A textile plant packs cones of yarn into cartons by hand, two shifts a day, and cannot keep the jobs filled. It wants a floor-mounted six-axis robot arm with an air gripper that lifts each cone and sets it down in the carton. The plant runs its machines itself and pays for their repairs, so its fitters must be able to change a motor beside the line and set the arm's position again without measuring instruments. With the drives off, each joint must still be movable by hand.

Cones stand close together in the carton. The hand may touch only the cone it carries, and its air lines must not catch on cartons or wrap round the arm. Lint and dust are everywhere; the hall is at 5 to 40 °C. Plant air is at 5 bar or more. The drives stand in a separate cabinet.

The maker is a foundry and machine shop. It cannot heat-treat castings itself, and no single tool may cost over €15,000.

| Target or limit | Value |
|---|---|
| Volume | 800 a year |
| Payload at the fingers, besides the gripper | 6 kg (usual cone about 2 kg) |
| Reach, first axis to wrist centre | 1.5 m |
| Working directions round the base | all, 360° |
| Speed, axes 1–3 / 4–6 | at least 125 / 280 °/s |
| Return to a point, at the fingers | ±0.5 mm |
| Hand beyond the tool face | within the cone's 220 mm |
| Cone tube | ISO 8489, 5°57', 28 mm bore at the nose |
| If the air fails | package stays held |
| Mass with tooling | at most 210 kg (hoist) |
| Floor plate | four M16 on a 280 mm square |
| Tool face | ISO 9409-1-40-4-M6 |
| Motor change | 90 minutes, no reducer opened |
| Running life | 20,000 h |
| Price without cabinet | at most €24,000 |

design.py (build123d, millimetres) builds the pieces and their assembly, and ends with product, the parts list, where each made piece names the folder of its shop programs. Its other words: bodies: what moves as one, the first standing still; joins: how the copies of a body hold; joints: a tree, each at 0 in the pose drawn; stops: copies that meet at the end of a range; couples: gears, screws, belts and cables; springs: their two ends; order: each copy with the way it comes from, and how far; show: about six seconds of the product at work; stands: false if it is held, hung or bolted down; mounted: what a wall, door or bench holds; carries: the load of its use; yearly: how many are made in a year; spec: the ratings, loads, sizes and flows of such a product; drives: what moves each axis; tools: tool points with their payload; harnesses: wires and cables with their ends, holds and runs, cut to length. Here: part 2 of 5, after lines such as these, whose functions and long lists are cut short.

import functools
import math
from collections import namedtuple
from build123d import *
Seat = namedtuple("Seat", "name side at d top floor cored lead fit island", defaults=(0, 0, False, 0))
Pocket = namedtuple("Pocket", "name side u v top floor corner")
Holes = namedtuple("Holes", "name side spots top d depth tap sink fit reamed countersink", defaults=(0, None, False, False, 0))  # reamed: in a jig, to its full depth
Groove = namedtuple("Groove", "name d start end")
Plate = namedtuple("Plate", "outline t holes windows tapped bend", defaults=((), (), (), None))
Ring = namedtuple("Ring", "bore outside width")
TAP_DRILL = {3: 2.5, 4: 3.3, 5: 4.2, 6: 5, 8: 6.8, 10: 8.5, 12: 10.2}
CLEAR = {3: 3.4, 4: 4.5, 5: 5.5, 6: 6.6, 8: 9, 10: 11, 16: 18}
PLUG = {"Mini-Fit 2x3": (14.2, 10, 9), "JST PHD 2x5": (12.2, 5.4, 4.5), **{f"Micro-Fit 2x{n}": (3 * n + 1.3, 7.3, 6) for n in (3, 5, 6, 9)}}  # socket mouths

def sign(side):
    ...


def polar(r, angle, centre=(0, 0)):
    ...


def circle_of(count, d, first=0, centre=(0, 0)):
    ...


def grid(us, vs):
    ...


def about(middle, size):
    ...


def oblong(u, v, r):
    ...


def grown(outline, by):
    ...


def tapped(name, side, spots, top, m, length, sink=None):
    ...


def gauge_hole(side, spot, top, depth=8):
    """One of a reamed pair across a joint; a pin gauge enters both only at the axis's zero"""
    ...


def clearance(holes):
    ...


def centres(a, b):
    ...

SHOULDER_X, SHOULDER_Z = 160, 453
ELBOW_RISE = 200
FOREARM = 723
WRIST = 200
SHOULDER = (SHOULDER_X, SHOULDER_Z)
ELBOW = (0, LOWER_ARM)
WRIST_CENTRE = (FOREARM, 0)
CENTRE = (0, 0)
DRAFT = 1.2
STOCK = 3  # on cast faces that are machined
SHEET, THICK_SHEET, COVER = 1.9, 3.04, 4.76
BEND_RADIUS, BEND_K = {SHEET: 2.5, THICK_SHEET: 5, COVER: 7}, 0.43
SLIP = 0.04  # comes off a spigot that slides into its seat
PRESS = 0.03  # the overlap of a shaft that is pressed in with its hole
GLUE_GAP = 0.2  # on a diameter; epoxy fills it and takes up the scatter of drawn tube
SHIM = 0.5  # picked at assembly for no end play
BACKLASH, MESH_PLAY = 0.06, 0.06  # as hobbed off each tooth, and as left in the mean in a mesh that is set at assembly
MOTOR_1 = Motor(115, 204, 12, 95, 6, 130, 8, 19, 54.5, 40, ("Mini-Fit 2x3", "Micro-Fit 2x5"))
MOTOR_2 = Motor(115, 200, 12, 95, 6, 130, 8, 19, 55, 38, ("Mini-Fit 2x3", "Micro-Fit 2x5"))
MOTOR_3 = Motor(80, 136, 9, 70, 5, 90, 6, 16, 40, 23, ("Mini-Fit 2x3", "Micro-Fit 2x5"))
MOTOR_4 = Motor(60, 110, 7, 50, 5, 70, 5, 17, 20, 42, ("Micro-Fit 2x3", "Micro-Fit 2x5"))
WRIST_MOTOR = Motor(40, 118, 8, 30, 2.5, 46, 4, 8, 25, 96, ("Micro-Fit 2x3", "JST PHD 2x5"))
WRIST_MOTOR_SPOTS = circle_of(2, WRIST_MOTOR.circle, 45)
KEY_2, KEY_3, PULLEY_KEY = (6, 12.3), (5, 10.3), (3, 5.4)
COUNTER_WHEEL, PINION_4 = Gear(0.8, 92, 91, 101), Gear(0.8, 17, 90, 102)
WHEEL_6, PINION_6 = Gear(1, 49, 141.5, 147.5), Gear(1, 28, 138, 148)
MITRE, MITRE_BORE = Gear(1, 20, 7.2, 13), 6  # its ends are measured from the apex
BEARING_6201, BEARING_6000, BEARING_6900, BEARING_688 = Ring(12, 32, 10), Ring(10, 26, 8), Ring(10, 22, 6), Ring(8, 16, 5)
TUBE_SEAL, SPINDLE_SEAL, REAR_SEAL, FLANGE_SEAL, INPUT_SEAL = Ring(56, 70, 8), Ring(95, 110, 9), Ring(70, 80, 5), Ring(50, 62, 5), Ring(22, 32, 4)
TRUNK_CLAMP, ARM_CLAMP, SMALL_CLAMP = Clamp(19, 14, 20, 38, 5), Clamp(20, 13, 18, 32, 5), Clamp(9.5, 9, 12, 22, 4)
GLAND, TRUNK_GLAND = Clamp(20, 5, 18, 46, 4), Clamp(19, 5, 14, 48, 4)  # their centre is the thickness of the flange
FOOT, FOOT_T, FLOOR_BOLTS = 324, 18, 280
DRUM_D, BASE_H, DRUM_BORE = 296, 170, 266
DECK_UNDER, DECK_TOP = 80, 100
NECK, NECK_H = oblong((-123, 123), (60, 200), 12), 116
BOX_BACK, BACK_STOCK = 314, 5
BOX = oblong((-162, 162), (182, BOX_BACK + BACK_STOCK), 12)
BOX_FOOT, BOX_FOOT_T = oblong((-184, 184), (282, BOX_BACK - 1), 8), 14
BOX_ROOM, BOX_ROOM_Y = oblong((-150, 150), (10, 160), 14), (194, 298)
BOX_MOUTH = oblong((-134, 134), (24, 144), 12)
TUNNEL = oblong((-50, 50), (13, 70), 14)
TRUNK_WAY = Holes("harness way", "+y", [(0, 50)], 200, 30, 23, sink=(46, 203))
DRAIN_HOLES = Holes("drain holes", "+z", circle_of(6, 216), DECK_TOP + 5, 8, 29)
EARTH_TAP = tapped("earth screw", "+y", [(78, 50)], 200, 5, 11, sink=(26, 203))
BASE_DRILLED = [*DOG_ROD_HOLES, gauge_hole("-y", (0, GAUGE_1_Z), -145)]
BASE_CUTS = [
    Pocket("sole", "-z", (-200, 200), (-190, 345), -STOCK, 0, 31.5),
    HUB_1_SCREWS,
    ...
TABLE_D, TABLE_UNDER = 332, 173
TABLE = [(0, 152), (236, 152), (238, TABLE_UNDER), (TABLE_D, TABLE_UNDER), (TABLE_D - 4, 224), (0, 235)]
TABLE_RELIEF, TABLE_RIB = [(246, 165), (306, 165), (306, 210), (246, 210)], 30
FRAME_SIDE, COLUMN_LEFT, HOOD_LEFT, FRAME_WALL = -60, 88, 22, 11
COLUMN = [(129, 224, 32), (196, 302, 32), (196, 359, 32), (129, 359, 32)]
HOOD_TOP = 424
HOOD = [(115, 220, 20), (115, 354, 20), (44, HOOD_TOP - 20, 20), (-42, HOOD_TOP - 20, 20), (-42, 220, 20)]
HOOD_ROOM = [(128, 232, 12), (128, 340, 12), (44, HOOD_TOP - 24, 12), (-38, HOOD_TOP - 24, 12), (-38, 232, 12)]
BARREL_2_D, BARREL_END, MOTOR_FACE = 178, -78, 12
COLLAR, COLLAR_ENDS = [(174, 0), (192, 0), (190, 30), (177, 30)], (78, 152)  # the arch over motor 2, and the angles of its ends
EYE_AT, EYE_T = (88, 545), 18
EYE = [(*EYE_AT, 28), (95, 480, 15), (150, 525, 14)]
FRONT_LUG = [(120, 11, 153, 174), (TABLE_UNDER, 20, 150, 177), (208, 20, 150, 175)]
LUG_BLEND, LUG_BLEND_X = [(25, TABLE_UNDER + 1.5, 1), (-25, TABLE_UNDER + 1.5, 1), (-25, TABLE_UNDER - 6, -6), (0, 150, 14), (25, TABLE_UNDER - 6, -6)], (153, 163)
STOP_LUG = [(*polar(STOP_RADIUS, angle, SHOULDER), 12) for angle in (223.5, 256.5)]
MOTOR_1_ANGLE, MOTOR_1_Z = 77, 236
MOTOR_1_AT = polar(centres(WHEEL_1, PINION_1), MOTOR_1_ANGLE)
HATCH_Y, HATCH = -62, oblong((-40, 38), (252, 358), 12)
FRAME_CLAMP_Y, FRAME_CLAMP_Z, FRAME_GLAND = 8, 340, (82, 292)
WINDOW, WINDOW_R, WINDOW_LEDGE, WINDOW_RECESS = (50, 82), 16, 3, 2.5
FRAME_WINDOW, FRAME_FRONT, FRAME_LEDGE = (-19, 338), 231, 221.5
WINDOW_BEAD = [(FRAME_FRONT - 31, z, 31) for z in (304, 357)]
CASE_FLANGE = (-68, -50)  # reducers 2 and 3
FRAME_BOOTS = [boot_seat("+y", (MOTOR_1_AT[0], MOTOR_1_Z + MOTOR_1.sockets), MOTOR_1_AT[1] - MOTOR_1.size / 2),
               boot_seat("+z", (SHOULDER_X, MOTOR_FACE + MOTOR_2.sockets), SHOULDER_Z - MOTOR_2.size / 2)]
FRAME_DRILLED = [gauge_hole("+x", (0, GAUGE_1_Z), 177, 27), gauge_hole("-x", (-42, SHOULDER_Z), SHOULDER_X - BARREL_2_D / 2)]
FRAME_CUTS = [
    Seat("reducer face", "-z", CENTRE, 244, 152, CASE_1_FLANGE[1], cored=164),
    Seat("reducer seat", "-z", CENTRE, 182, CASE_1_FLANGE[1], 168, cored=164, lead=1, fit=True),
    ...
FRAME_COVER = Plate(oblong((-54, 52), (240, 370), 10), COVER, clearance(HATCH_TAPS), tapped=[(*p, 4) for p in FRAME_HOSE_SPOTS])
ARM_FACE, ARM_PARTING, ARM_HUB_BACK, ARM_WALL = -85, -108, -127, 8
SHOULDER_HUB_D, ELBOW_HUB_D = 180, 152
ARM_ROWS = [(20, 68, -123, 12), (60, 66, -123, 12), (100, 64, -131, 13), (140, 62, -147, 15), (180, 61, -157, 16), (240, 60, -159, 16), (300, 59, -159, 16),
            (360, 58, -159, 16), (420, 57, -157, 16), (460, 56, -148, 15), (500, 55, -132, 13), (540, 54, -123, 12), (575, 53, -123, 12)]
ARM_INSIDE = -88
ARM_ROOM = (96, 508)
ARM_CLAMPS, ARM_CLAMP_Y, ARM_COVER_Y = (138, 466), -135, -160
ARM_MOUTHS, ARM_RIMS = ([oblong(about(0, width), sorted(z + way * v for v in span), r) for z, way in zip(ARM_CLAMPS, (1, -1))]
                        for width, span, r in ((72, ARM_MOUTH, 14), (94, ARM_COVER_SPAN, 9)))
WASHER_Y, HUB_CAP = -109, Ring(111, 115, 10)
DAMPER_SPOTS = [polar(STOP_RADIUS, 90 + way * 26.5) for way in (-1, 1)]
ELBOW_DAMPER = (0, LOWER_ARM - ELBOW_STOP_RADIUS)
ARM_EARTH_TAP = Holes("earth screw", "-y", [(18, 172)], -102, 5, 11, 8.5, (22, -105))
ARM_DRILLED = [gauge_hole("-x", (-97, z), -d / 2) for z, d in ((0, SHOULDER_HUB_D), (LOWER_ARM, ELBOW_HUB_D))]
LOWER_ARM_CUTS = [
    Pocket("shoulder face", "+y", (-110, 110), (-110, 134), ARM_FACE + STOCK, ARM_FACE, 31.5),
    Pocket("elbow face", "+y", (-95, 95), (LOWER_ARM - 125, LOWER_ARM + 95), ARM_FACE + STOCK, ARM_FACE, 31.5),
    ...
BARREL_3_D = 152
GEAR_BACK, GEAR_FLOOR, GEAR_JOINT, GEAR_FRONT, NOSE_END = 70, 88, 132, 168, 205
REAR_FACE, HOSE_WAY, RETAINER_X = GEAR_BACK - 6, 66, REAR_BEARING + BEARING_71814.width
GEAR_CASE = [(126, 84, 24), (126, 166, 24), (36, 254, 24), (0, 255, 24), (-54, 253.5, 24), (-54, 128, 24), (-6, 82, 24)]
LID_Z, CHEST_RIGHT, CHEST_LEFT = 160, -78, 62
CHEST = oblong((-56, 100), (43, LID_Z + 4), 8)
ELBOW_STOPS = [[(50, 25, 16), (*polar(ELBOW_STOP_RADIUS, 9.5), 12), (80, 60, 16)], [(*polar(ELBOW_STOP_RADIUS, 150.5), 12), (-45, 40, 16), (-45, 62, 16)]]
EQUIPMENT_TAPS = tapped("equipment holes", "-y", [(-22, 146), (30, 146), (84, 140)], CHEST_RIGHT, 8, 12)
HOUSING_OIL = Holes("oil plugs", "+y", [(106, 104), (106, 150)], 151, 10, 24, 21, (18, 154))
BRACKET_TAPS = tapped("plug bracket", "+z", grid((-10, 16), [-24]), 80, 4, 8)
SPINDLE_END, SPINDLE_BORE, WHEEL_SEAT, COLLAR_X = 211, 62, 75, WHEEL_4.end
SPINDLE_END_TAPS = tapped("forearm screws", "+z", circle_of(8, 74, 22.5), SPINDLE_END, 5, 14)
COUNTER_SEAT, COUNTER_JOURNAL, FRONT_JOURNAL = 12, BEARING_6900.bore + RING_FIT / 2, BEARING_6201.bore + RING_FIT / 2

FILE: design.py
COUNTER_WHEEL_BLANK = [(COUNTER_SEAT, COUNTER_WHEEL.start, 0.5), (75.2, COUNTER_WHEEL.start, 0.3), (75.2, COUNTER_WHEEL.end, 0.3), (26, COUNTER_WHEEL.end), (26, 104, 0.5), (COUNTER_SEAT, 104, 0.5)]
PINION_4_SHANK, PINION_PIN_X = 10, 82
PINION_PIN = Holes("cross pin", "+x", [(0, PINION_PIN_X)], 8, 3, 16)
PINION_4_BLANK = [(0, 72), (PINION_4_SHANK - SLIP / 4, 72, 0.5), (PINION_4_SHANK - SLIP / 4, PINION_4.start), (15.2, PINION_4.start, 0.3), (15.2, PINION_4.end, 0.3), (0, PINION_4.end)]

# ---------------------------------------------------------------- forearm
ROOT_BACK, ROOT_FRONT, ROOT_RIGHT, BELT_FACE, WRIST_INSIDE = 208, 388, -52, 80, 59
WRIST_D = 104
ROOT = [(356, -33, 36), (356, 33, 36), (228, 46, 24), (228, -46, 24)]
ROOT_ROOM, ROOT_ROOM_Y = [(352, -35, 26), (352, 35, 26), (238, 47, 14), (238, -47, 14)], (-45, 72)
# Rows: place along the arm, half height, inner side, corner radius
BEAM_ROWS = [(350, 67.5, 46, 14), (450, 63.6, 46, 14), (520, 60.6, 48, 14), (590, 57.6, 54, 12), (650, 55, 56.5, 11), (FOREARM, 51.5, 57.5, 11)]
BEAM_TROUGHS = [([(540, -24, 14), (540, 24, 14), (424, 30, 14), (424, -30, 14)], 58), ([(654, -18, 14), (654, 18, 14), (580, 22, 14), (580, -22, 14)], 67)]
BELT_PITCH, BELT_LENGTH, BELT_WIDTH, BELT_BACK = 5, 890, 6, 1.5  # HTD 5M
SMALL_TEETH, LARGE_TEETH, PULLEY_W, PULLEY_BORE = 18, 24, 10, 8.02  # axis 6 has two small pulleys and a belt of 875
PULLEY_FLANGE, PULLEY_TEETH_END, FLANGE_T = 1.5, 8.5, 0.91  # one flange is turned on, the other staked on
PULLEY_SCREWS = Holes("pulley screws", "-z", circle_of(4, 23, 45), 3.2, CLEAR[3], 8, sink=(6, 0))
PITCH_LINE, GROOVE_D, GROOVE_DEPTH = 0.57, 3.175, 2.1
BELT_CENTRES = (BELT_LENGTH - BELT_PITCH * (SMALL_TEETH + LARGE_TEETH) / 2) / 2
WRIST_MOTOR_Z = 39
WRIST_MOTOR_X = FOREARM - math.sqrt(BELT_CENTRES ** 2 - WRIST_MOTOR_Z ** 2)
MOTOR_5_AT, MOTOR_6_AT = (WRIST_MOTOR_X, -WRIST_MOTOR_Z), (WRIST_MOTOR_X, WRIST_MOTOR_Z)
PULLEY_5_Y, PULLEY_6_Y = 85.5, 96
PLATE_SPAN = 70
MOTOR_PLATE = Plate(oblong((-44, 44), (-22, 22), 4), THICK_SHEET, [(0, 0, WRIST_MOTOR.pilot + 0.3)] + [(*p, CLEAR[4]) for p in WRIST_MOTOR_SPOTS],
                    [[(u - 2, 0, CLEAR[4] / 2), (u + 2, 0, CLEAR[4] / 2)] for u in about(0, PLATE_SPAN)])
STRIP_X, STRIP_Y, STRIP_Z = 637, WRIST_INSIDE, 52
STRIP_PAD = oblong((598, 656), (0, 62), 7)
BROW, BROW_Y, BROW_SCOOP = [(648, 40, 7), (700, 40, 7), (680, 51, 7), (648, 51, 7)], (68, 99), (76, (692, 120))  # a hump behind the wrist, scooped out on the cover's side
CASE_5_FLANGE = (72, 79)
SCREW_FACE = Seat("screw face", "+x", CENTRE, 86, 230, 225)
FOREARM_SCREWS = Holes("spindle screws", "+x", SPINDLE_END_TAPS.spots, SCREW_FACE.floor, CLEAR[5], 18)
BELT_COVER_TAPS = tapped("belt cover", "+y", [(u, way * v) for u, v in ((219, 50), (450, 54), (540, 50), (660, 45)) for way in (-1, 1)] + [(317, -9)], BELT_FACE, 4, 10)
MOTOR_PLATE_TAPS = Holes("motor plates", "+y", grid(about(WRIST_MOTOR_X, PLATE_SPAN), (-WRIST_MOTOR_Z, WRIST_MOTOR_Z)), BELT_FACE, 4, 12, 10)
CASE_5_TAPS = tapped("reducer 5", "+y", circle_of(12, 84, 15, WRIST_CENTRE), CASE_5_FLANGE[0], 3, 8)
ROOT_MOUTH = oblong((246, 346), (-32, 32), 14)
ROOT_COVER_TAPS = Holes("side cover", "-y", grid((240, 352), (-35, 35)), ROOT_RIGHT, 4, 12, 10)
STRIP_TAPS = tapped("equipment holes", "-y", [(STRIP_X, 12), (STRIP_X, 28)], STRIP_Y, 6, 10)
MOUTH_PILOT, MOUTH_END = 84, ROOT_FRONT + 5  # the mouth unscrews to open the way to the forearm's screws
MOUTH_FLANGE = [(30, -30, 14), (30, 30, 14), (0, 0, 44), (-30, -30, 14)]
MOUTH_TAPS = tapped("hose mouth", "+x", circle_of(4, 96, 225)[:3], ROOT_FRONT, 4, 9)
MOUTH_SCREWS = Holes("mouth screws", "+z", MOUTH_TAPS.spots, MOUTH_END, CLEAR[4], 6)
FOREARM_DRILLED = [MOUTH_TAPS, gauge_hole("+z", (222, 0), 68), gauge_hole("-z", (FOREARM, 66), -WRIST_D / 2 - 0.5)]
FOREARM_CUTS = [
    Pocket("belt face", "+y", (175, 805), (-90, 90), BELT_FACE + STOCK, BELT_FACE, 31.5),
    *[Pocket("motor window", "+y", about(at[0], 48), about(at[1], 42), BELT_FACE, BELT_FACE - 16, 5) for at in (MOTOR_5_AT, MOTOR_6_AT)],
    Seat("reducer seat", "+y", WRIST_CENTRE, 90, BELT_FACE, CASE_5_FLANGE[0], lead=0.5, fit=True),
    Seat("hub way", "+y", WRIST_CENTRE, 72, CASE_5_FLANGE[0], WRIST_INSIDE - 3),
    BELT_COVER_TAPS, MOTOR_PLATE_TAPS, CASE_5_TAPS,
    Pocket("side cover face", "-y", (195, 410), (-75, 75), ROOT_RIGHT - STOCK, ROOT_RIGHT, 31.5),
    Pocket("wrist face", "-y", (592, 815), (-95, 100), WRIST_INSIDE - 6, WRIST_INSIDE, 31.5),
    ROOT_COVER_TAPS, STRIP_TAPS,
    Pocket("root face", "-x", (-95, 115), (-95, 95), ROOT_BACK - 4, ROOT_BACK, 31.5),
    Seat("spindle pilot", "-x", CENTRE, 85, ROOT_BACK, SPINDLE_END, lead=0.5, fit=True),
    Seat("hose way", "-x", CENTRE, SPINDLE_BORE, SPINDLE_END, SCREW_FACE.top),
    FOREARM_SCREWS._replace(side="-x", top=SPINDLE_END),
    Pocket("liner face", "+x", (-95, 45), (-85, 85), ROOT_FRONT + 5, ROOT_FRONT, 31.5),
    Seat("liner seat", "+x", CENTRE, MOUTH_PILOT, ROOT_FRONT, ROOT_FRONT - 14, fit=True)]
ROOT_COVER = Plate(oblong((232, 360), (-43, 43), 10), SHEET, clearance(ROOT_COVER_TAPS))
LINER, LINER_END = Ring(32, 35, 256), 386
HOSE_MOUTH = [(LINER.outside + GLUE_GAP, 358, 0.5), (42, 358, 0.5), (42, 378), (MOUTH_PILOT - 0.15, 378, 1), (MOUTH_PILOT - 0.15, ROOT_FRONT), (114, ROOT_FRONT), (114, MOUTH_END),
              (LINER.bore, MOUTH_END, 5), (LINER.bore, LINER_END), (LINER.outside + GLUE_GAP, LINER_END)]
COVER_RIM = [(FOREARM, 0, 51), (378, 43, 24), (232, 46, 24), (232, -46, 24), (378, -43, 24)]
COVER_CROWN = [(FOREARM, 0, 34), (378, 40, 17), (252, 42, 17), (252, -29, 17), (378, -27, 17)]
COVER_CREASE, COVER_TOP, COVER_WALL = 97, 112, 4
WRIST_DISC = [(0, BELT_FACE - 2), (WRIST_D + 1, BELT_FACE - 2), (WRIST_D - 1, 114, 4), (74, 114), (70, 111.5), (44, 111.5), (40, 118, 2), (0, 118)]
WRIST_DISC_ROOM = [(0, BELT_FACE - 6), (97, BELT_FACE - 6), (95, 110, 3), (79, 110), (73, 107.5), (40, 107.5), (33, 114), (0, 114)]
COVER_SEAMS, COVER_SEAM_W, COVER_PAD = (370, 615), 2.5, oblong((556, 603), (42, 54), 3)
BLISTER = [(285, 0, 15), (345, 0, 15)]
BELT_COVER_SCREWS = Holes("cover screws", "+y", BELT_COVER_TAPS.spots, BELT_FACE + 18, CLEAR[4], 19, sink=(8, COVER_TOP + 3))
BELT_COVER_CUTS = [Pocket("joint face", "-y", (175, 805), (-90, 90), BELT_FACE - 2, BELT_FACE, 31.5), BELT_COVER_SCREWS]

# ---------------------------------------------------------------- wrist
TILT_RIGHT, TILT_LEFT, TILT_FLOOR, HUB_5_FACE = 18, 58, 51, 57
NECK_HALF, NECK_END = 25, 135
DRIVE_6_Y = centres(WHEEL_6, PINION_6)
DRIVE_6 = (DRIVE_6_Y, 0)
TILT = [(0, 0, WRIST_D / 2), (62, -NECK_HALF - 30, -30), (NECK_END + 10, -NECK_HALF + 10, 10), (NECK_END + 10, NECK_HALF - 10, 10), (62, NECK_HALF + 30, -30)]
TILT_CAP = Ring(71, 75, 5)
# Axis 5: strain wave reducer with a hollow input
HUB_5 = [(14, HUB_5_FACE), (70 - SLIP, HUB_5_FACE, 0.3), (70 - SLIP, 73), (74, 73), (74, 77), (30.1, 77), (30.1, 66), (14, 66)]
CASE_5 = [(70.1, 72), (90 - SLIP, 72, 0.5), (90 - SLIP, 79), (77, 79), (74, 84), (30.1, 84), (30.1, 81.05), (52, 81.05), (52, 77.05), (74.1, 77.05), (74.1, 72.95), (70.1, 72.95)]
INPUT_5 = [(16, 66.1), (30, 66.1), (30, 77.1), (50, 77.1), (50, 81), (30, 81), (30, PULLEY_5_Y, 0.3), (16, PULLEY_5_Y, 0.3)]
INPUT_5_THREAD = (PULLEY_5_Y, PULLEY_5_Y - 7)
FLOATING_BEARING = 76  # the cross shaft's second bearing slides in the reducer's input
MITRE_BACK, CROSS_JOURNAL = DRIVE_6_Y + MITRE.end, BEARING_688.bore + 0.006  # k5
CROSS_SHAFT = [(0, 46), (MITRE_BORE - SLIP, 46, 0.3), (MITRE_BORE - SLIP, MITRE_BACK), (CROSS_JOURNAL, MITRE_BACK, 0.3), (CROSS_JOURNAL, HUB_5_FACE), (10, HUB_5_FACE),
               (10, FLOATING_BEARING), (CROSS_JOURNAL, FLOATING_BEARING), (CROSS_JOURNAL, 106, 0.5), (0, 106)]
HUB_5_THREAD, CROSS_BEARINGS = (HUB_5_FACE, HUB_5_FACE + 13), (HUB_5_FACE - BEARING_688.width, FLOATING_BEARING)
SHAFT_FLAT, SET_SCREW_Z = 0.5, 5
KEYSEAT = Pocket("keyseat", "+x", about(0, PULLEY_KEY[0]), (PULLEY_6_Y + 1, 110), 4, PULLEY_KEY[1] - 0.2 - PULLEY_KEY[0], 1.3)
CROSS_SHAFT_CUTS = [Pocket("flat", "+x", (-12, 12), (36, MITRE_BACK), MITRE_BORE / 2, MITRE_BORE / 2 - SHAFT_FLAT, 5), KEYSEAT]
# Axis 6: a shaft in the neck and a spur pair turn the input of a hollow strain wave reducer in the head, whose hub carries the tool flange
# The shaft's front bearing lies between two picked shims: the inner sets the mitre gears, the outer brings a ground washer flush with the neck's end
DRIVE_WASHER = Ring(21, 34, 2.5)
DRIVE_BEARINGS = (38, NECK_END - DRIVE_WASHER.width - SHIM - BEARING_6000.width)
DRIVE_SHIMS = (DRIVE_BEARINGS[1] - SHIM, DRIVE_BEARINGS[1] + BEARING_6000.width)
DRIVE_SHAFT = [(0, MITRE.start), (MITRE_BORE - SLIP, MITRE.start, 0.3), (MITRE_BORE - SLIP, MITRE.end), (9.5, MITRE.end, 0.3), (9.5, DRIVE_BEARINGS[0] - 2), (COUNTER_JOURNAL, DRIVE_BEARINGS[0] - 1),
               (COUNTER_JOURNAL, DRIVE_BEARINGS[0] + BEARING_6900.width), (13, DRIVE_BEARINGS[0] + BEARING_6900.width), (13, DRIVE_BEARINGS[1]), (COUNTER_JOURNAL, DRIVE_BEARINGS[1]),
               (COUNTER_JOURNAL, PINION_6.start, 0.3), (8.02, PINION_6.start), (8.02, PINION_6.end, 0.3), (0, PINION_6.end)]
DRIVE_SHAFT_CUTS = [CROSS_SHAFT_CUTS[0]._replace(v=(-3, MITRE.end)), KEYSEAT._replace(v=(PINION_6.start + 1, PINION_6.end + 4))]
HUB_6_FACE, CASE_6_FLANGE, HEAD_FLOOR = 180, (158, 165), 140.5
HUB_6 = [(14, HUB_6_FACE - 2.5), (30, HUB_6_FACE - 2.5), (30, HUB_6_FACE, 0.3), (62, HUB_6_FACE, 0.3), (62, 164), (65, 164), (65, 160), (22.1, 160), (22.1, 171), (14, 171)]
CASE_6 = [(62.1, 165), (80 - SLIP, 165), (80 - SLIP, 158, 0.5), (52, 158), (52, 154, 0.5), (26.1, 154), (26.1, 155.95), (44, 155.95), (44, 159.95), (65.1, 159.95), (65.1, 164.05), (62.1, 164.05)]
INPUT_6 = [(14, 170.9), (22, 170.9), (22, 159.9), (42, 159.9), (42, 156), (26, 156), (26, WHEEL_6.end), (22 + PRESS, WHEEL_6.end), (22 + PRESS, HEAD_FLOOR), (22 - SLIP, HEAD_FLOOR),
           (22 - SLIP, NECK_END, 0.5), (14, NECK_END, 0.5)]
HUB_6_THREAD = (HUB_6_FACE, HUB_6_FACE - 8)
HUB_5_SCREWS = Holes("reducer screws", "-y", circle_of(8, 58, 22.5), TILT_FLOOR, CLEAR[4], 7)
NECK_TAPS = tapped("wrist head", "+x", grid((26.5, 50.5), (-17.5, 17.5)), NECK_END, 4, 13)
NECK_DOWELS = Holes("dowels", "+x", circle_of(2, 41.5, 90, DRIVE_6), NECK_END, 3, 6.5, fit=True)
WRIST_DAMPER_TAPS = Holes("damper", "+y", grid((97, 111), [16]), TILT_LEFT, 4, 10, 8.5)
WRIST_DAMPER, WRIST_DAMPER_H, DAMPER_SLEEVE = [(113, -17, 7), (113, 4, 7), (95, 4, 7), (82, -17, 7)], 8, Ring(4.3, 7, 4)
TILT_GAUGE = gauge_hole("-z", (0, 46), -WRIST_D / 2)
TILT_CUTS = [
    Pocket("wrist face", "+y", (-85, 180), (-80, 80), TILT_LEFT + 2, TILT_LEFT, 31.5),
    Seat("reducer pilot", "+y", CENTRE, 70, TILT_LEFT, HUB_5_FACE, lead=0.3, fit=True),
    Seat("cross shaft bearing", "+y", CENTRE, BEARING_688.outside, HUB_5_FACE, HUB_5_FACE - BEARING_688.width, lead=0.3, fit=True),
    Holes("cross shaft way", "+y", [CENTRE], HUB_5_FACE - BEARING_688.width, 14, 6),
    Seat("cap seat", "-y", CENTRE, TILT_CAP.outside, TILT_RIGHT, TILT_RIGHT + TILT_CAP.width, cored=60, lead=0.5, fit=True),
    Seat("gear room", "-y", CENTRE, 70, TILT_RIGHT + TILT_CAP.width, TILT_FLOOR),
    HUB_5_SCREWS, WRIST_DAMPER_TAPS,
    Pocket("neck end", "+x", (-15, 90), (-55, 55), NECK_END + 4, NECK_END, 31.5),
    Holes("shaft bore", "+x", [DRIVE_6], NECK_END, BEARING_6900.outside, 104, fit=True),
    Seat("washer seat", "+x", DRIVE_6, DRIVE_WASHER.outside + 0.5, NECK_END, DRIVE_SHIMS[1] + SHIM / 2),
    Seat("drive bearing", "+x", DRIVE_6, BEARING_6000.outside, DRIVE_SHIMS[1] + SHIM / 2, DRIVE_SHIMS[0], lead=0.3, fit=True),
    NECK_TAPS, NECK_DOWELS]
HEAD_D, HEAD_END, HEAD_EDGE, LOBE_END = 92, 186, 2, 160
HEAD = [(0, 0, HEAD_D / 2), (49, -16, 9), (49, 16, 9)]
HEAD_SCREWS = Holes("neck screws", "+x", NECK_TAPS.spots, NECK_END + 18, CLEAR[4], 19, sink=(8, HEAD_END))
CASE_6_TAPS = Holes("reducer 6", "+x", circle_of(8, 72, 22.5), CASE_6_FLANGE[0], 3, 8, 6.5)
HEAD_GAUGE = gauge_hole("+x", (52, 0), LOBE_END)  # its mate is the hole of the tool pin
HEAD_CUTS = [
    Seat("reducer seat", "+x", CENTRE, 80, HEAD_END, CASE_6_FLANGE[0], lead=0.5, fit=True),
    Seat("case room", "+x", CENTRE, 60, CASE_6_FLANGE[0], HEAD_SCREWS.top),
    Seat("gear room", "+x", CENTRE, 53, HEAD_SCREWS.top, HEAD_FLOOR),
    Holes("through way", "+x", [CENTRE], HEAD_FLOOR, 25, 7),
    HEAD_SCREWS, HEAD_GAUGE,
    NECK_DOWELS._replace(side="-x"),
    Seat("seal seat", "-x", CENTRE, INPUT_SEAL.outside, NECK_END, NECK_END + INPUT_SEAL.width, lead=0.3, fit=True),
    Seat("pinion room", "-x", DRIVE_6, 31, NECK_END, PINION_6.end + 0.6)]
# ISO 9409-1-40-4-M6: a pilot of 50, a recess of 25, four M6 and a pin of 6 on a circle of 40
FLANGE_BACK = HUB_6_FACE - WRIST
TOOL_FLANGE = [(14, FLANGE_BACK - 2, 0.5), (30 - SLIP / 2, FLANGE_BACK - 2, 0.3), (30 - SLIP / 2, FLANGE_BACK), (62, FLANGE_BACK, 0.3), (62, FLANGE_BACK + 4, 0.3), (50 - SLIP / 2, FLANGE_BACK + 4),
               (50 - SLIP / 2, 0, 0.5), (25, 0, 0.5), (25, -6), (14, -6)]
FLANGE_SCREWS = Holes("hub screws", "+z", circle_of(12, 56, 15), FLANGE_BACK + 4, CLEAR[3], 5)
TOOL_TAPS = tapped("tool screws", "+z", circle_of(4, 40, 45), 0, 6, 10)
TOOL_PIN = Holes("tool pin", "+z", [polar(20, 90)], 0, 6, 8, fit=True)
PINION_6_BLANK = [(8, PINION_6.start, 0.3), (30, PINION_6.start, 0.3), (30, PINION_6.end, 0.3), (8, PINION_6.end, 0.3)]
WHEEL_6_BLANK = [(22, WHEEL_6.start, 0.3), (51, WHEEL_6.start, 0.3), (51, WHEEL_6.end, 0.3), (22, WHEEL_6.end, 0.3)]
CAP_END, CAP_GAP = 194, 0.2  # the cap stands on the reducer's case, and its screws go through both
BEARING_CAP = [(64, CASE_6_FLANGE[1], 0.5), (80 - SLIP, CASE_6_FLANGE[1], 0.5), (80 - SLIP, HEAD_END + CAP_GAP), (HEAD_D - 1, HEAD_END + CAP_GAP), (HEAD_D - 1, CAP_END, 1), (62, CAP_END, 0.5),
               (62, CAP_END - FLANGE_SEAL.width), (56, CAP_END - FLANGE_SEAL.width), (56, 187.6), (64, 187.6)]
CAP_SCREWS = Holes("cap screws", "+z", CASE_6_TAPS.spots, HEAD_END + 1.5, CLEAR[3], 23.5)
CAP_NOTCH = 6.35  # each screw's head lies in a notch that is open to the rim

# ---------------------------------------------------------------- gripper, measured from the tool flange
ADAPTER_END, CHUCK_D, CHUCK_END, JAW_END = 82, 76, 120, 124
JAW_STROKE, JAW_RESERVE = 5, 1  # inward from the cone's bore, and left over to squeeze it
ADAPTER_WAIST = Groove("waist", 54, 8, 66)
ADAPTER = [(16, -4, 0.5), (25 - SLIP, -4, 0.5), (25 - SLIP, 0), (72, 0, 1), (72, ADAPTER_WAIST.end), (86, ADAPTER_WAIST.end, 2), (86, ADAPTER_END, 1), (16, ADAPTER_END, 0.5)]
ADAPTER_SCREWS = Holes("tool screws", "+z", TOOL_TAPS.spots, 62, CLEAR[6], 63, sink=(11, ADAPTER_END))
CHUCK_HOLES = Holes("chuck screws", "+z", circle_of(6, 64), ADAPTER_END, CLEAR[5], ADAPTER_END - ADAPTER_WAIST.end + 1)
CHUCK_SCREWS = Holes("chuck screws", "+z", CHUCK_HOLES.spots, ADAPTER_END + 31, CLEAR[5], 32, sink=(9, CHUCK_END))
ADAPTER_PIN = TOOL_PIN._replace(side="-z", depth=9)
JAW_ANGLES, JAW_W = (30, 150, 270), 10
CONE_TOP, CORE_NOSE, CORE_BORE, CORE_TAPER = 192, 186, 28, 5.95  # ISO 8489 cone of 5 degrees 57 minutes
CORE_FOOT = CORE_BORE + 2 * (CONE_TOP + 150 - CORE_NOSE) * math.tan(math.radians(CORE_TAPER))
YARN_CONE = [(CORE_BORE, CORE_NOSE), (CORE_BORE + 5, CORE_NOSE), (CORE_BORE + 6, CONE_TOP), (188, CONE_TOP + 2), (220, CONE_TOP + 150), (CORE_FOOT, CONE_TOP + 150)]
# A finger's teeth lie along the tube's taper and bite into the card, so the cone hangs on the flare; shut, the tips make a nose of 14
GRIP_Z, FINGER_END, FINGER_INSIDE = 213, 240, 8.2
FINGER_TEETH, TOOTH_PITCH, TOOTH_BITE, TOOTH_TIP, TOOTH_GULLET = 9, 4.75, 0.15, 0.3, 3.5


def finger_edge(z):
    return math.sqrt((CORE_BORE / 2 + (z - CORE_NOSE) * math.tan(math.radians(CORE_TAPER))) ** 2 - (JAW_W / 2) ** 2)


def finger_tooth(k):
    """A gullet, and the crest after it."""
    crest = CORE_NOSE + 1 + k * TOOTH_PITCH
    gullet = crest - TOOTH_PITCH / 2
    return [(finger_edge(gullet) + TOOTH_BITE + 3, gullet, -TOOTH_GULLET), (finger_edge(crest) + TOOTH_BITE - TOOTH_TIP, crest, TOOTH_TIP)]


FINGER_STEPS = (JAW_END + 10, JAW_END + 28)
FINGER = [(36, JAW_END + 1, 1), (36, FINGER_STEPS[0] - 1, 1), (29, FINGER_STEPS[0] + 3.5, -3.5), (24.4, FINGER_STEPS[1] - 1, 1), (17.5, FINGER_STEPS[1] + 3.5, -3.5),
          *[circle for k in range(FINGER_TEETH) for circle in finger_tooth(k)], (FINGER_INSIDE + 1, FINGER_END - 1, 1), (FINGER_INSIDE + 1, JAW_END + 1, 1)]
JAW_SPOTS = [(32.8, 0), (21.2, 0)]
FINGER_SCREWS = [Holes("jaw screw", "+z", [spot], step, CLEAR[4], step - JAW_END + 1) for spot, step in zip(JAW_SPOTS, FINGER_STEPS)]

# ---------------------------------------------------------------- hose package
SHELF_Z = 290
CONDUIT_D, CONDUIT_BORE = 30, 24
# The elbow conduit ends in the cuff of a swivel, whose bush is bonded into the liner and covers its edge
LINER_START, CUFF_FLOOR, SWIVEL_END = LINER_END - LINER.width, 118, 160
SWIVEL_CUFF = [(CONDUIT_D, 96, 1), (35, 96, 1), (35, 125.8, 1), (27.8, 125.8), (27.8, 150), (29.8, 150), (29.8, 154), (27.8, 154), (27.8, SWIVEL_END - 1), (24.4, SWIVEL_END - 1, 0.8),
               (24.4, CUFF_FLOOR), (CONDUIT_D, CUFF_FLOOR)]
SWIVEL_BUSH = [(28, 126), (35, 126, 1), (35, LINER_START), (LINER.bore - GLUE_GAP, LINER_START), (LINER.bore - GLUE_GAP, SWIVEL_END, 0.5), (28, SWIVEL_END), (28, 154.1), (30, 154.1), (30, 149.9), (28, 149.9)]
END_CUFF = [(CONDUIT_D - 0.08, -12, 0.5), (35, -12, 1), (35, 3, 1), (CONDUIT_BORE, 3, 1), (CONDUIT_BORE, 0), (CONDUIT_D - 0.08, 0)]
CONDUIT_PLUG = Ring(12, CONDUIT_BORE + 0.04, 14)
HOLDER_AT, HOLDER_RISE, HOLDER_SPAN, HOLDER_TURN = (92, -104), 30, 58, -20
VALVE_AT, VALVE, VALVE_SPAN = (36, 196), (24, 50, 26), 36
VALVE_PORT, PORT_SPAN = 26, 14
VALVE_PORTS = grid([1], about(0, PORT_SPAN)) + [(-1, 0)]
REGULATOR_AT, REGULATOR, REGULATOR_SPAN = (20, -104), (30, 22, 18), 18
CHUCK_PORT, CHUCK_PORT_Z, CHUCK_PORT_ANGLE = 50, 102, 150
CHECK_VALVE, CHECK_VENT = ((24, 44), (-15, 40), (86, 109)), ((31, 37), (39, 44), (94, 100))  # on the chuck's ports, with x toward them; its vent is a button on the end
CLIP_Y, CLIP_Z, CLIP_SCREWS = -32, STRIP_Z - COVER, (0, 12)
ELBOW_LOOP = [(133, 1, 320), (166, 119, 305), (149, 236, 280), (101, 294, 255), (37, 294, 235), (-12, 233, 222), (-22, 131, 212), (12, 45, 204), (95, 0, ELBOW_RISE)]
CLIP_TILT = 20
CLIP_ENDS = [(x, CLIP_Y, z) for x, z in circle_of(2, 28, 180 - CLIP_TILT, (STRIP_X, CLIP_Z))]
FOREARM_BOW = [(388, 0, 0), (456, -12, 35), (545, -28, 66), CLIP_ENDS[0]]
CONDUIT_TAIL, TAIL_HEADING = [CLIP_ENDS[1], (714, -41, 9), (777, -55, -40)], (4, -1, -3.4)


def bend_allowance(t):
    return math.pi / 2 * (BEND_RADIUS[t] + BEND_K * t)


def on_flange(u, y, face, top, t=THICK_SHEET):
    """Where a hole of a bent plate's flange lies in the flat."""
    return u, top + face - y + bend_allowance(t) - 2 * (BEND_RADIUS[t] + t)


def plug_bracket(u, back, front, height, holes, plugs):
    """An angle whose upright leg has a window for each panel plug (kind, u, height)"""
    def flat(h):
        return on_flange(0, -h, 0, front, SHEET)[1]

    return Plate(oblong(u, (back, flat(height)), 3), SHEET, holes, [oblong(about(x, PLUG[kind][0]), about(flat(h), PLUG[kind][1]), 0.4) for pair in plugs.values() for kind, x, h in pair],
                 bend=front - BEND_RADIUS[SHEET] - SHEET)


# The power and the resolver plug of motors 1 to 4, and of the wrist harness (5)
FRAME_PLUGS = {k: [(motor.plugs[0], way * 8.5, 17), (motor.plugs[1], way * 26.5, 17)] for k, motor, way in ((1, MOTOR_1, 1), (2, MOTOR_2, -1))}
WRIST_COLUMNS = 9
HOUSING_PLUGS = {3: [(MOTOR_3.plugs[0], -12, 18), (MOTOR_3.plugs[1], 10, 18)], 4: [(MOTOR_4.plugs[0], 31, 38), (MOTOR_4.plugs[1], 31, 18)],
                 5: [("Micro-Fit 2x6", -21, 38), (f"Micro-Fit 2x{WRIST_COLUMNS}", 7, 38)]}
FRAME_BRACKET_FRONT, HOUSING_BRACKET_FRONT = 16, -10
FRAME_BRACKET = plug_bracket((-37.5, 37.5), -8, FRAME_BRACKET_FRONT, 26, [(u, 0, CLEAR[5]) for u in about(0, TRUNK_CLAMP.span)], FRAME_PLUGS)
HOUSING_BRACKET = plug_bracket((-34, 43), -32, HOUSING_BRACKET_FRONT, 46, clearance(BRACKET_TAPS), HOUSING_PLUGS)
HOLDER_SPOTS = circle_of(2, HOLDER_SPAN, HOLDER_TURN, HOLDER_AT)
PLATE_HOSE, PLATE_HOSE_TURN = (-16, 181), -50
PLATE_HOSE_SPOTS = circle_of(2, SMALL_CLAMP.span, PLATE_HOSE_TURN, PLATE_HOSE)
VALVE_SPOTS = grid([VALVE_AT[0]], about(VALVE_AT[1], VALVE_SPAN))
REGULATOR_SPOTS = grid(about(REGULATOR_AT[0], REGULATOR_SPAN), [REGULATOR_AT[1]])
HOSE_PLATE = Plate([(122, 134, 6), (122, 321, 6), (-16, 321, 6), (-42, 272, -20), (-42, 134, 6)], THICK_SHEET, clearance(EQUIPMENT_TAPS) + [(*p, CLEAR[4]) for p in VALVE_SPOTS]
                   + [(*on_flange(*p, CHEST_RIGHT, SHELF_Z), CLEAR[4]) for p in HOLDER_SPOTS + REGULATOR_SPOTS],
                   tapped=[(*p, 4) for p in PLATE_HOSE_SPOTS], bend=SHELF_Z - BEND_RADIUS[THICK_SHEET] - THICK_SHEET)
HOSE_STRIP = Plate(oblong(about(STRIP_X, 22), (3, on_flange(0, CLIP_SCREWS[0] - 7, STRIP_Y, STRIP_Z, COVER)[1]), 3), COVER, clearance(STRIP_TAPS)
                   + [(*on_flange(STRIP_X, y, STRIP_Y, STRIP_Z, COVER), 4.8) for y in CLIP_SCREWS], bend=STRIP_Z - BEND_RADIUS[COVER] - COVER)


# ---------------------------------------------------------------- features
def point(axis, u, v, w):
    return Vector({"x": (w, u, v), "y": (u, w, v), "z": (u, v, w)}[axis[-1]])


def at(side, spot, level, turn=0):
    """The place of a piece whose own z points to that side."""
    return Plane(point(side, *spot, level), x_dir=point(side, 1, 0, 0), z_dir=point(side, 0, 0, sign(side))).location * Rot(0, 0, turn)


def across(axis, level):
    """The sketch plane whose x and y are u and v."""
    return Plane(at({"x": "+x", "y": "-y", "z": "+z"}[axis[-1]], CENTRE, level))


def tangents(outline):
    """For each circle of an outline: where the line arrives, the middle of the arc, and where the next line leaves."""
    normals = []
    for (u0, v0, r0), (u1, v1, r1) in zip(outline, outline[1:] + outline[:1]):
        normals.append(math.degrees(math.atan2(v1 - v0, u1 - u0) - math.acos((r0 - r1) / math.hypot(u1 - u0, v1 - v0))))
    arcs = []
    for (u, v, r), a, b in zip(outline, normals[-1:] + normals, normals):
        sweep = (b - a) % 360 if r > 0 else -((a - b) % 360)
        arcs.append([polar(r, a + sweep * f, (u, v)) for f in (0, 0.5, 1)])
    return arcs


def sketch_of(outline, plane=Plane.XY):
    with BuildSketch(plane) as sketch:
        if len(outline) == 1:
            with Locations(outline[0][:2]):
                Circle(outline[0][2])
        else:
            arcs = tangents(outline)
            with BuildLine():
                for arc, following in zip(arcs, arcs[1:] + arcs[:1]):
                    ThreePointArc(*arc)
                    Line(arc[2], following[0])
            make_face()
    return sketch.sketch


def chamfered(profile):
    """A profile's corners, with each chamfer as two."""
    corners = []
    for before, here, after in zip(profile[-1:] + profile, profile, profile[1:] + profile[:1]):
        if len(here) == 2:
            corners.append(here)
            continue
        for other in (before, after):
            share = here[2] / math.hypot((other[0] - here[0]) / 2, other[1] - here[1])
            corners.append((here[0] + (other[0] - here[0]) * share, here[1] + (other[1] - here[1]) * share))
    return corners


def turned(profile, axis="z", spot=CENTRE, rounds=()):
    """A profile revolved; rounds: (number of a corner, radius)."""
    corners = [(d / 2, w) for d, w in chamfered(profile)]
    with BuildPart() as body:
        with BuildSketch(Plane.XZ) as section:
            Polygon(*corners, align=None)
            for k, radius in rounds:
                fillet(section.vertices().sort_by_distance((*corners[k], 0))[0], radius)
        revolve(axis=Axis.Z)
    return body.part if (axis, spot) == ("z", CENTRE) else at("+" + axis, spot, 0) * body.part


def rod(d, start, end, axis="z", spot=CENTRE, edge=0):
    return turned([(0, start), (d, start), (d, end), (0, end)], axis, spot, [(1, edge), (2, edge)] if edge else ())


def prism(outline, start, end, axis="z", edge=0):
    with BuildPart() as body:
        extrude(sketch_of(outline, across(axis, start)), end - start, dir=point(axis, 0, 0, 1))
        if edge:
            ends = body.faces().sort_by(Axis((0, 0, 0), point(axis, 0, 0, 1)))
            fillet(ends[0].edges() + ends[-1].edges(), edge)
    return body.part


def drafted(outline, axis, parting, *ends, draft=DRAFT):
    """A cast lump that is widest at the parting; each end is (level, edge radius)."""
    with BuildPart() as body:
        for level, edge in ends:
            narrow = grown(outline, -abs(level - parting) * math.tan(math.radians(draft)))
            loft([sketch_of(outline, across(axis, parting)), sketch_of(narrow, across(axis, level))], ruled=True)
            if edge:
                fillet(body.faces().sort_by(Axis((0, 0, 0), point(axis, 0, 0, level - parting)))[-1].edges(), edge)
    return body.part


def barrel(d, spot, parting, low, high, edge):
    """A round cast boss along y, with draft both ways."""
    less = [2 * abs(level - parting) * math.tan(math.radians(DRAFT)) for level in (low, high)]
    return turned([(0, low), (d - less[0], low), (d, parting), (d - less[1], high), (0, high)], "y", spot, [(1, edge), (3, edge)])


def drill_point(d):
    """Drills to 25 have a point of 140 degrees, larger ones a flat bottom."""
    return d / 2 * math.tan(math.radians(20)) if d <= 25 else 0


def removed_by(cut):
    """The metal that one machined feature takes away."""
    axis, out = cut.side[-1], sign(cut.side)
    if isinstance(cut, Pocket):
        return [prism(oblong(cut.u, cut.v, cut.corner), cut.floor, cut.top + out * 0.5, axis)]
    if isinstance(cut, Seat):
        mouth = [(cut.d, cut.top - out * cut.lead), (cut.d + 2 * cut.lead, cut.top)] if cut.lead else [(cut.d, cut.top)]
        return [turned([(cut.island, cut.floor), (cut.d, cut.floor), *mouth, (cut.island, cut.top)], axis, cut.at)]
    d = TAP_DRILL[cut.d] if cut.tap else cut.d
    profile = [(0, -cut.depth - drill_point(d)), (d, -cut.depth)]
    if cut.fit:
        drill = round(d - 0.2, 1)
        profile = [(0, -cut.depth - 1 - drill_point(drill)), (drill, -cut.depth - 1), (drill, -cut.depth), (d, -cut.depth)]
    if cut.tap:
        profile += [(d, -cut.tap), (cut.d, -cut.tap)]
    profile += [(cut.d, (cut.d - cut.countersink) / 2), (cut.countersink, 0)] if cut.countersink else [(cut.d, 0)]
    if cut.sink:
        profile += [(cut.sink[0], 0), (cut.sink[0], abs(cut.sink[1] - cut.top))]
    hole = turned(profile + [(0, profile[-1][1])])
    return [at(cut.side, spot, cut.top) * hole for spot in cut.spots]


def machine(*cuts):
    for cut in cuts:
        if isinstance(cut, Pocket):
            cut_away(*removed_by(cut))
    for kind in (Seat, Holes):
        if shapes := [shape for cut in cuts if isinstance(cut, kind) for shape in removed_by(cut)]:
            cut_away(*shapes)


def cut_away(*shapes):
    add(list(shapes), mode=Mode.SUBTRACT)


def tooth_outline(gear, plane, size=1, tip=1.2, backlash=BACKLASH):
    """Involute teeth of 20 degrees, the first on +x; tip: the addendum in modules."""
    m, z = gear.module * size, gear.teeth
    pitch, pressure = m * z / 2, math.radians(20)
    base, root, top = pitch * math.cos(pressure), pitch - 1.25 * m, pitch + tip * m

    def half(r):
        angle = math.acos(min(base / r, 1))
        return math.degrees((math.pi * m / 2 - backlash) / (2 * pitch) + math.tan(pressure) - pressure - math.tan(angle) + angle)

    low = max(base, root)
    radii = (low, (low + top) / 2, top)
    edges = []
    for k in range(z):
        middle, following = 360 * k / z, 360 * (k + 1) / z
        for way in (-1, 1):
            edges.append(Edge.make_three_point_arc(*[polar(r, middle + way * half(r)) for r in radii]))
            if low > root:
                edges.append(Edge.make_line(polar(root, middle + way * half(low)), polar(low, middle + way * half(low))))
        edges.append(Edge.make_line(polar(top, middle - half(top)), polar(top, middle + half(top))))
        edges.append(Edge.make_line(polar(root, middle + half(low)), polar(root, following - half(low))))
    return plane * Face(Wire(edges))


def hob(gear):
    """Cuts the gaps between the teeth of a turned blank."""
    plane = Plane.XY.offset(gear.start)
    gaps = sketch_of([(0, 0, gear.module * (gear.teeth / 2 + 3))], plane) - tooth_outline(gear, plane)
    extrude(gaps, gear.end - gear.start, dir=(0, 0, 1), mode=Mode.SUBTRACT)


def block(x, y, z):
    return Solid.make_box(x[1] - x[0], y[1] - y[0], z[1] - z[0], Plane((x[0], y[0], z[0])))

def hexagon(across_flats, start, end):
    with BuildPart() as body:
        with BuildSketch(Plane.XY.offset(start)):
            RegularPolygon(across_flats / 2, 6, major_radius=False)
        extrude(amount=end - start)
    return body.part


# ---------------------------------------------------------------- castings: the outside as cast, the cored rooms, then the machining
@functools.cache
def base_outside():
    with BuildPart() as body:
        add(drafted(oblong(about(0, FOOT), about(0, FOOT), 20), "z", -STOCK, (FOOT_T, 3)))
        add(turned([(0, -STOCK), (DRUM_D, -STOCK), (DRUM_D - 8, BASE_H + STOCK), (0, BASE_H + STOCK)]))
        fillet([e for e in body.edges().filter_by(GeomType.CIRCLE) if e.radius > DRUM_BORE / 2 and abs(e.arc_center.Z - FOOT_T) < 0.1], 6)
        add(drafted(NECK, "z", -STOCK, (NECK_H, 8)))
        add(drafted(BOX, "z", -STOCK, (BASE_H, 6), draft=1))
        add(drafted(BOX_FOOT, "z", -STOCK, (BOX_FOOT_T, 3)))
    return body.part


@functools.cache
def base_rooms():
    with BuildPart() as body:
        add(rod(DRUM_BORE, -20, DECK_UNDER - STOCK, edge=8))
        add(prism(TUNNEL, 100, BOX_ROOM_Y[0] - 10, "y", edge=5))
        add(rod(44, DECK_UNDER - 10, DECK_TOP + 10))
        add(rod(DRUM_BORE, DECK_TOP + 5, BASE_H + 20, edge=8))
        add(prism(BOX_ROOM, *BOX_ROOM_Y, "y", edge=8))
        cut_away(rod(22, BOX_ROOM_Y[0], EARTH_TAP.sink[1], "y", *EARTH_TAP.spots))
        cut_away(prism(grown(gland_flange(TRUNK_GLAND, *TRUNK_WAY.spots), 1.5), BOX_ROOM_Y[0], TRUNK_WAY.sink[1], "y"))
        add(prism(BOX_MOUTH, BOX_ROOM_Y[1] - 10, BOX_BACK + 20, "y"))
    return body.part


def make_base():
    with BuildPart() as base:
        add(base_outside())
        cut_away(base_rooms())
        machine(*BASE_CUTS, DRAIN_HOLES, *BASE_DRILLED)
    return base.part


def front_lug():
    """A wedge, widest where it leaves the table; its face has a ridge for draft."""
    with BuildPart() as lug:
        loft([sketch_of([(outer - 5, 4 - half, 4), (outer - 4, 0, 4), (outer - 5, half - 4, 4), (inner + 4, half - 4, 4), (inner + 4, 4 - half, 4)], Plane.XY.offset(z))
              for z, half, inner, outer in FRONT_LUG], ruled=True)
        ends = lug.faces().sort_by(Axis.Z)
        fillet(ends[0].edges() + ends[-1].edges(), 2)
    return lug.part


@functools.cache
def frame_outside():
    with BuildPart() as body:
        add(turned(TABLE, rounds=[(4, 12)]))
        add(drafted(COLUMN, "y", 0, (FRAME_SIDE, 12), (COLUMN_LEFT, 28)))
        add(drafted(oblong((-62, 135), (200, HOOD_TOP), 20), "y", 0, (FRAME_SIDE + 1, 5), (MOTOR_FACE - 3, 4)))
        add(drafted(HOOD, "y", 0, (HOOD_LEFT, 8)))
        add(drafted(WINDOW_BEAD, "y", 0, *[(y, 2) for y in about(FRAME_WINDOW[0], WINDOW[0] + 14)]))
        add(drafted(grown(FRAME_COVER.outline, 2), "y", FRAME_SIDE + 8, (HATCH_Y - STOCK, 0)))
        add(drafted(grown(gland_flange(GLAND, FRAME_GLAND, 90), 2), "y", FRAME_SIDE + 8, (HATCH_Y - STOCK, 0)))
        add(barrel(BARREL_2_D, SHOULDER, 0, BARREL_END - STOCK, MOTOR_FACE - 1, 3))
        add(barrel(BARREL_2_D + 8, SHOULDER, 0, -5, MOTOR_FACE - 2, 3))
        add(drafted(oblong(about(SHOULDER_X, 118), about(SHOULDER_Z, 118), 16), "y", 0, (MOTOR_FACE + STOCK, 0)))
        add(drafted(oblong(about(MOTOR_1_AT[0], 122), (190, MOTOR_1_Z + 4), 8), "y", 0, (148, 4), draft=1))
        sector = [(*SHOULDER, 6), *[(*polar(BARREL_2_D, angle, SHOULDER), 6) for angle in COLLAR_ENDS]]
        add(turned(COLLAR, "y", SHOULDER, [(2, 3), (3, 3)]) & drafted(sector, "y", 0, (40, 0), draft=5))
        add(drafted(EYE, "y", 0, (-EYE_T / 2, 4), (EYE_T / 2, 4), draft=3))
        add([front_lug(), prism(LUG_BLEND, *LUG_BLEND_X, "x")])
        add(drafted(STOP_LUG, "y", 0, (ARM_FACE + 4, 3)))
    return body.part


@functools.cache
def frame_rooms():
    with BuildPart() as body:
        add(turned(TABLE_RELIEF, rounds=[(2, 8), (3, 8)]))
        for size in ((TABLE_D, TABLE_RIB), (TABLE_RIB, TABLE_D)):
            Box(*size, 2 * SHOULDER_Z, mode=Mode.SUBTRACT)
        add(prism([(126, 246, 18), *grown(COLUMN[1:], -FRAME_WALL - 1)], FRAME_SIDE + FRAME_WALL, COLUMN_LEFT - FRAME_WALL, "y", edge=16))
        add(prism(HOOD_ROOM, FRAME_SIDE + FRAME_WALL + 1, HOOD_LEFT - FRAME_WALL, "y", edge=6))
        cut_away(prism(oblong((-28, 28), about(FRAME_CLAMP_Z, 22), 6), FRAME_CLAMP_Y - STOCK, HOOD_LEFT, "y"))
        cut_away(prism(oblong(about(SHOULDER_X, 48), (26, 2 * COLUMN_LEFT), 12), FRAME_BOOTS[1].top - 8, SHOULDER_Z))
        add(prism(HATCH, HATCH_Y - 20, FRAME_SIDE + 20, "y"))
        add(turned([(0, 145), (164, 145), (164, 204), (50, 204), (50, 221), (0, 221)], rounds=[(2, 4)]))
        add(turned([(0, BARREL_END - 20), (152, BARREL_END - 20), (152, CASE_FLANGE[1] - STOCK), (126, CASE_FLANGE[1] - STOCK), (126, -23), (0, -23)], "y", SHOULDER))
    return body.part


def make_frame():
    with BuildPart() as frame:
        add(frame_outside())
        cut_away(frame_rooms())
        machine(*FRAME_CUTS, *FRAME_DRILLED)
    return frame.part


def arm_beam(wall=0):
    """The lower arm's beam, or with a wall the room in it; its sides lean in from the parting."""
    with BuildPart() as body:
        for z, half, outer, radius in ARM_ROWS:
            half, inner, outer = half - wall, ARM_INSIDE - wall, outer + wall
            side = [(half - (ARM_PARTING - outer) / 12, outer), (half, ARM_PARTING), (half - (inner - ARM_PARTING) / 12, inner)]
            with BuildSketch(Plane.XY.offset(z)) as section:
                Polygon(*side, *[(-x, y) for x, y in side[::-1]], align=None)
                fillet([v for v in section.vertices() if abs(v.Y - ARM_PARTING) > 1], radius - wall)
        loft()
    return body.part


@functools.cache
def lower_arm_outside():
    with BuildPart() as body:
        add(arm_beam())
        for d, spot in ((SHOULDER_HUB_D, CENTRE), (ELBOW_HUB_D, ELBOW)):
            add(barrel(d, spot, ARM_PARTING, ARM_HUB_BACK, ARM_FACE + STOCK, 3))
            cut_away(drafted([(*spot, HUB_CAP.outside / 2 - STOCK)], "y", ARM_HUB_BACK - 1, (WASHER_Y - STOCK, 4), draft=5))
        add(drafted([(*spot, 21) for spot in DAMPER_SPOTS], "y", ARM_PARTING, (ARM_HUB_BACK - 10, 5), (ARM_FACE + STOCK, 2), draft=3))
        add([drafted(rim, "y", ARM_HUB_BACK, (ARM_COVER_Y - STOCK, 0)) for rim in ARM_RIMS])
        add(drafted([(*ELBOW_DAMPER, 20), (*ELBOW, 20)], "y", ARM_INSIDE - 3, (ARM_FACE + STOCK - 0.5, 0), draft=3))
    return body.part


@functools.cache
def lower_arm_rooms():
    with BuildPart() as body:
        add(arm_beam(ARM_WALL))
        add(prism([(26, ARM_ROOM[0] + 14, 14), (60, 170, 10), (60, 470, 10), (30, ARM_ROOM[1] - 10, 10), (-30, ARM_ROOM[1] - 10, 10), (-60, 470, 10), (-60, 170, 10),
                   (-26, ARM_ROOM[0] + 14, 14)], -170, -80, "y"), mode=Mode.INTERSECT)
        for mouth, z in zip(ARM_MOUTHS, ARM_CLAMPS):
            add(prism(mouth, -170, ARM_PARTING, "y"))
            cut_away(prism(oblong((-24, 24), about(z, 20), 6), ARM_COVER_Y, ARM_INSIDE, "y"))
        cut_away(rod(16, ARM_EARTH_TAP.sink[1], ARM_INSIDE, "y", *ARM_EARTH_TAP.spots))
        cut_away(*[rod(40, ARM_COVER_Y, ARM_INSIDE, "y", spot) for spot in DAMPER_SPOTS])
        cut_away(prism([(*ELBOW_DAMPER, 18), (*ELBOW, 18)], ARM_FACE - 30, ARM_INSIDE, "y"))
    return body.part


def make_lower_arm():
    with BuildPart() as arm:
        add(lower_arm_outside())
        cut_away(lower_arm_rooms())
        machine(*LOWER_ARM_CUTS, *ARM_DRILLED)
    return arm.part


@functools.cache
def housing_outside():
    with BuildPart() as body:
        add(prism(GEAR_CASE, GEAR_BACK - 7, GEAR_JOINT + 12, "x", edge=8))
        with BuildSketch():
            Polygon((REAR_FACE, 0), (REAR_FACE + 2, -100), (GEAR_JOINT + STOCK, -100), (GEAR_JOINT + STOCK, 200), (REAR_FACE + 4, 200), align=None)
        extrude(amount=2 * ELBOW_RISE, mode=Mode.INTERSECT)
        add(drafted(CHEST, "y", 0, (CHEST_RIGHT - STOCK, 3), (CHEST_LEFT, 3)))
        add(barrel(BARREL_3_D, CENTRE, 0, BARREL_END - STOCK, MOTOR_FACE - 1, 3))
        add(drafted([(0, 0, 70), (108, 100, 16), (0, 100, 16)], "y", 0, (-68, 8), (8, 4)))
        for lug in ELBOW_STOPS:
            add(drafted(lug, "y", 0, (CHEST_RIGHT - STOCK + 0.5, 2)))
        add([drafted([(*spot, 15)], "y", HOUSING_OIL.top - STOCK, (HOUSING_OIL.sink[1], 1), draft=10) for spot in HOUSING_OIL.spots])
        add(drafted(oblong((-42, 42), (-42, 41), 12), "y", 0, (MOTOR_FACE + STOCK, 0)))
    return body.part
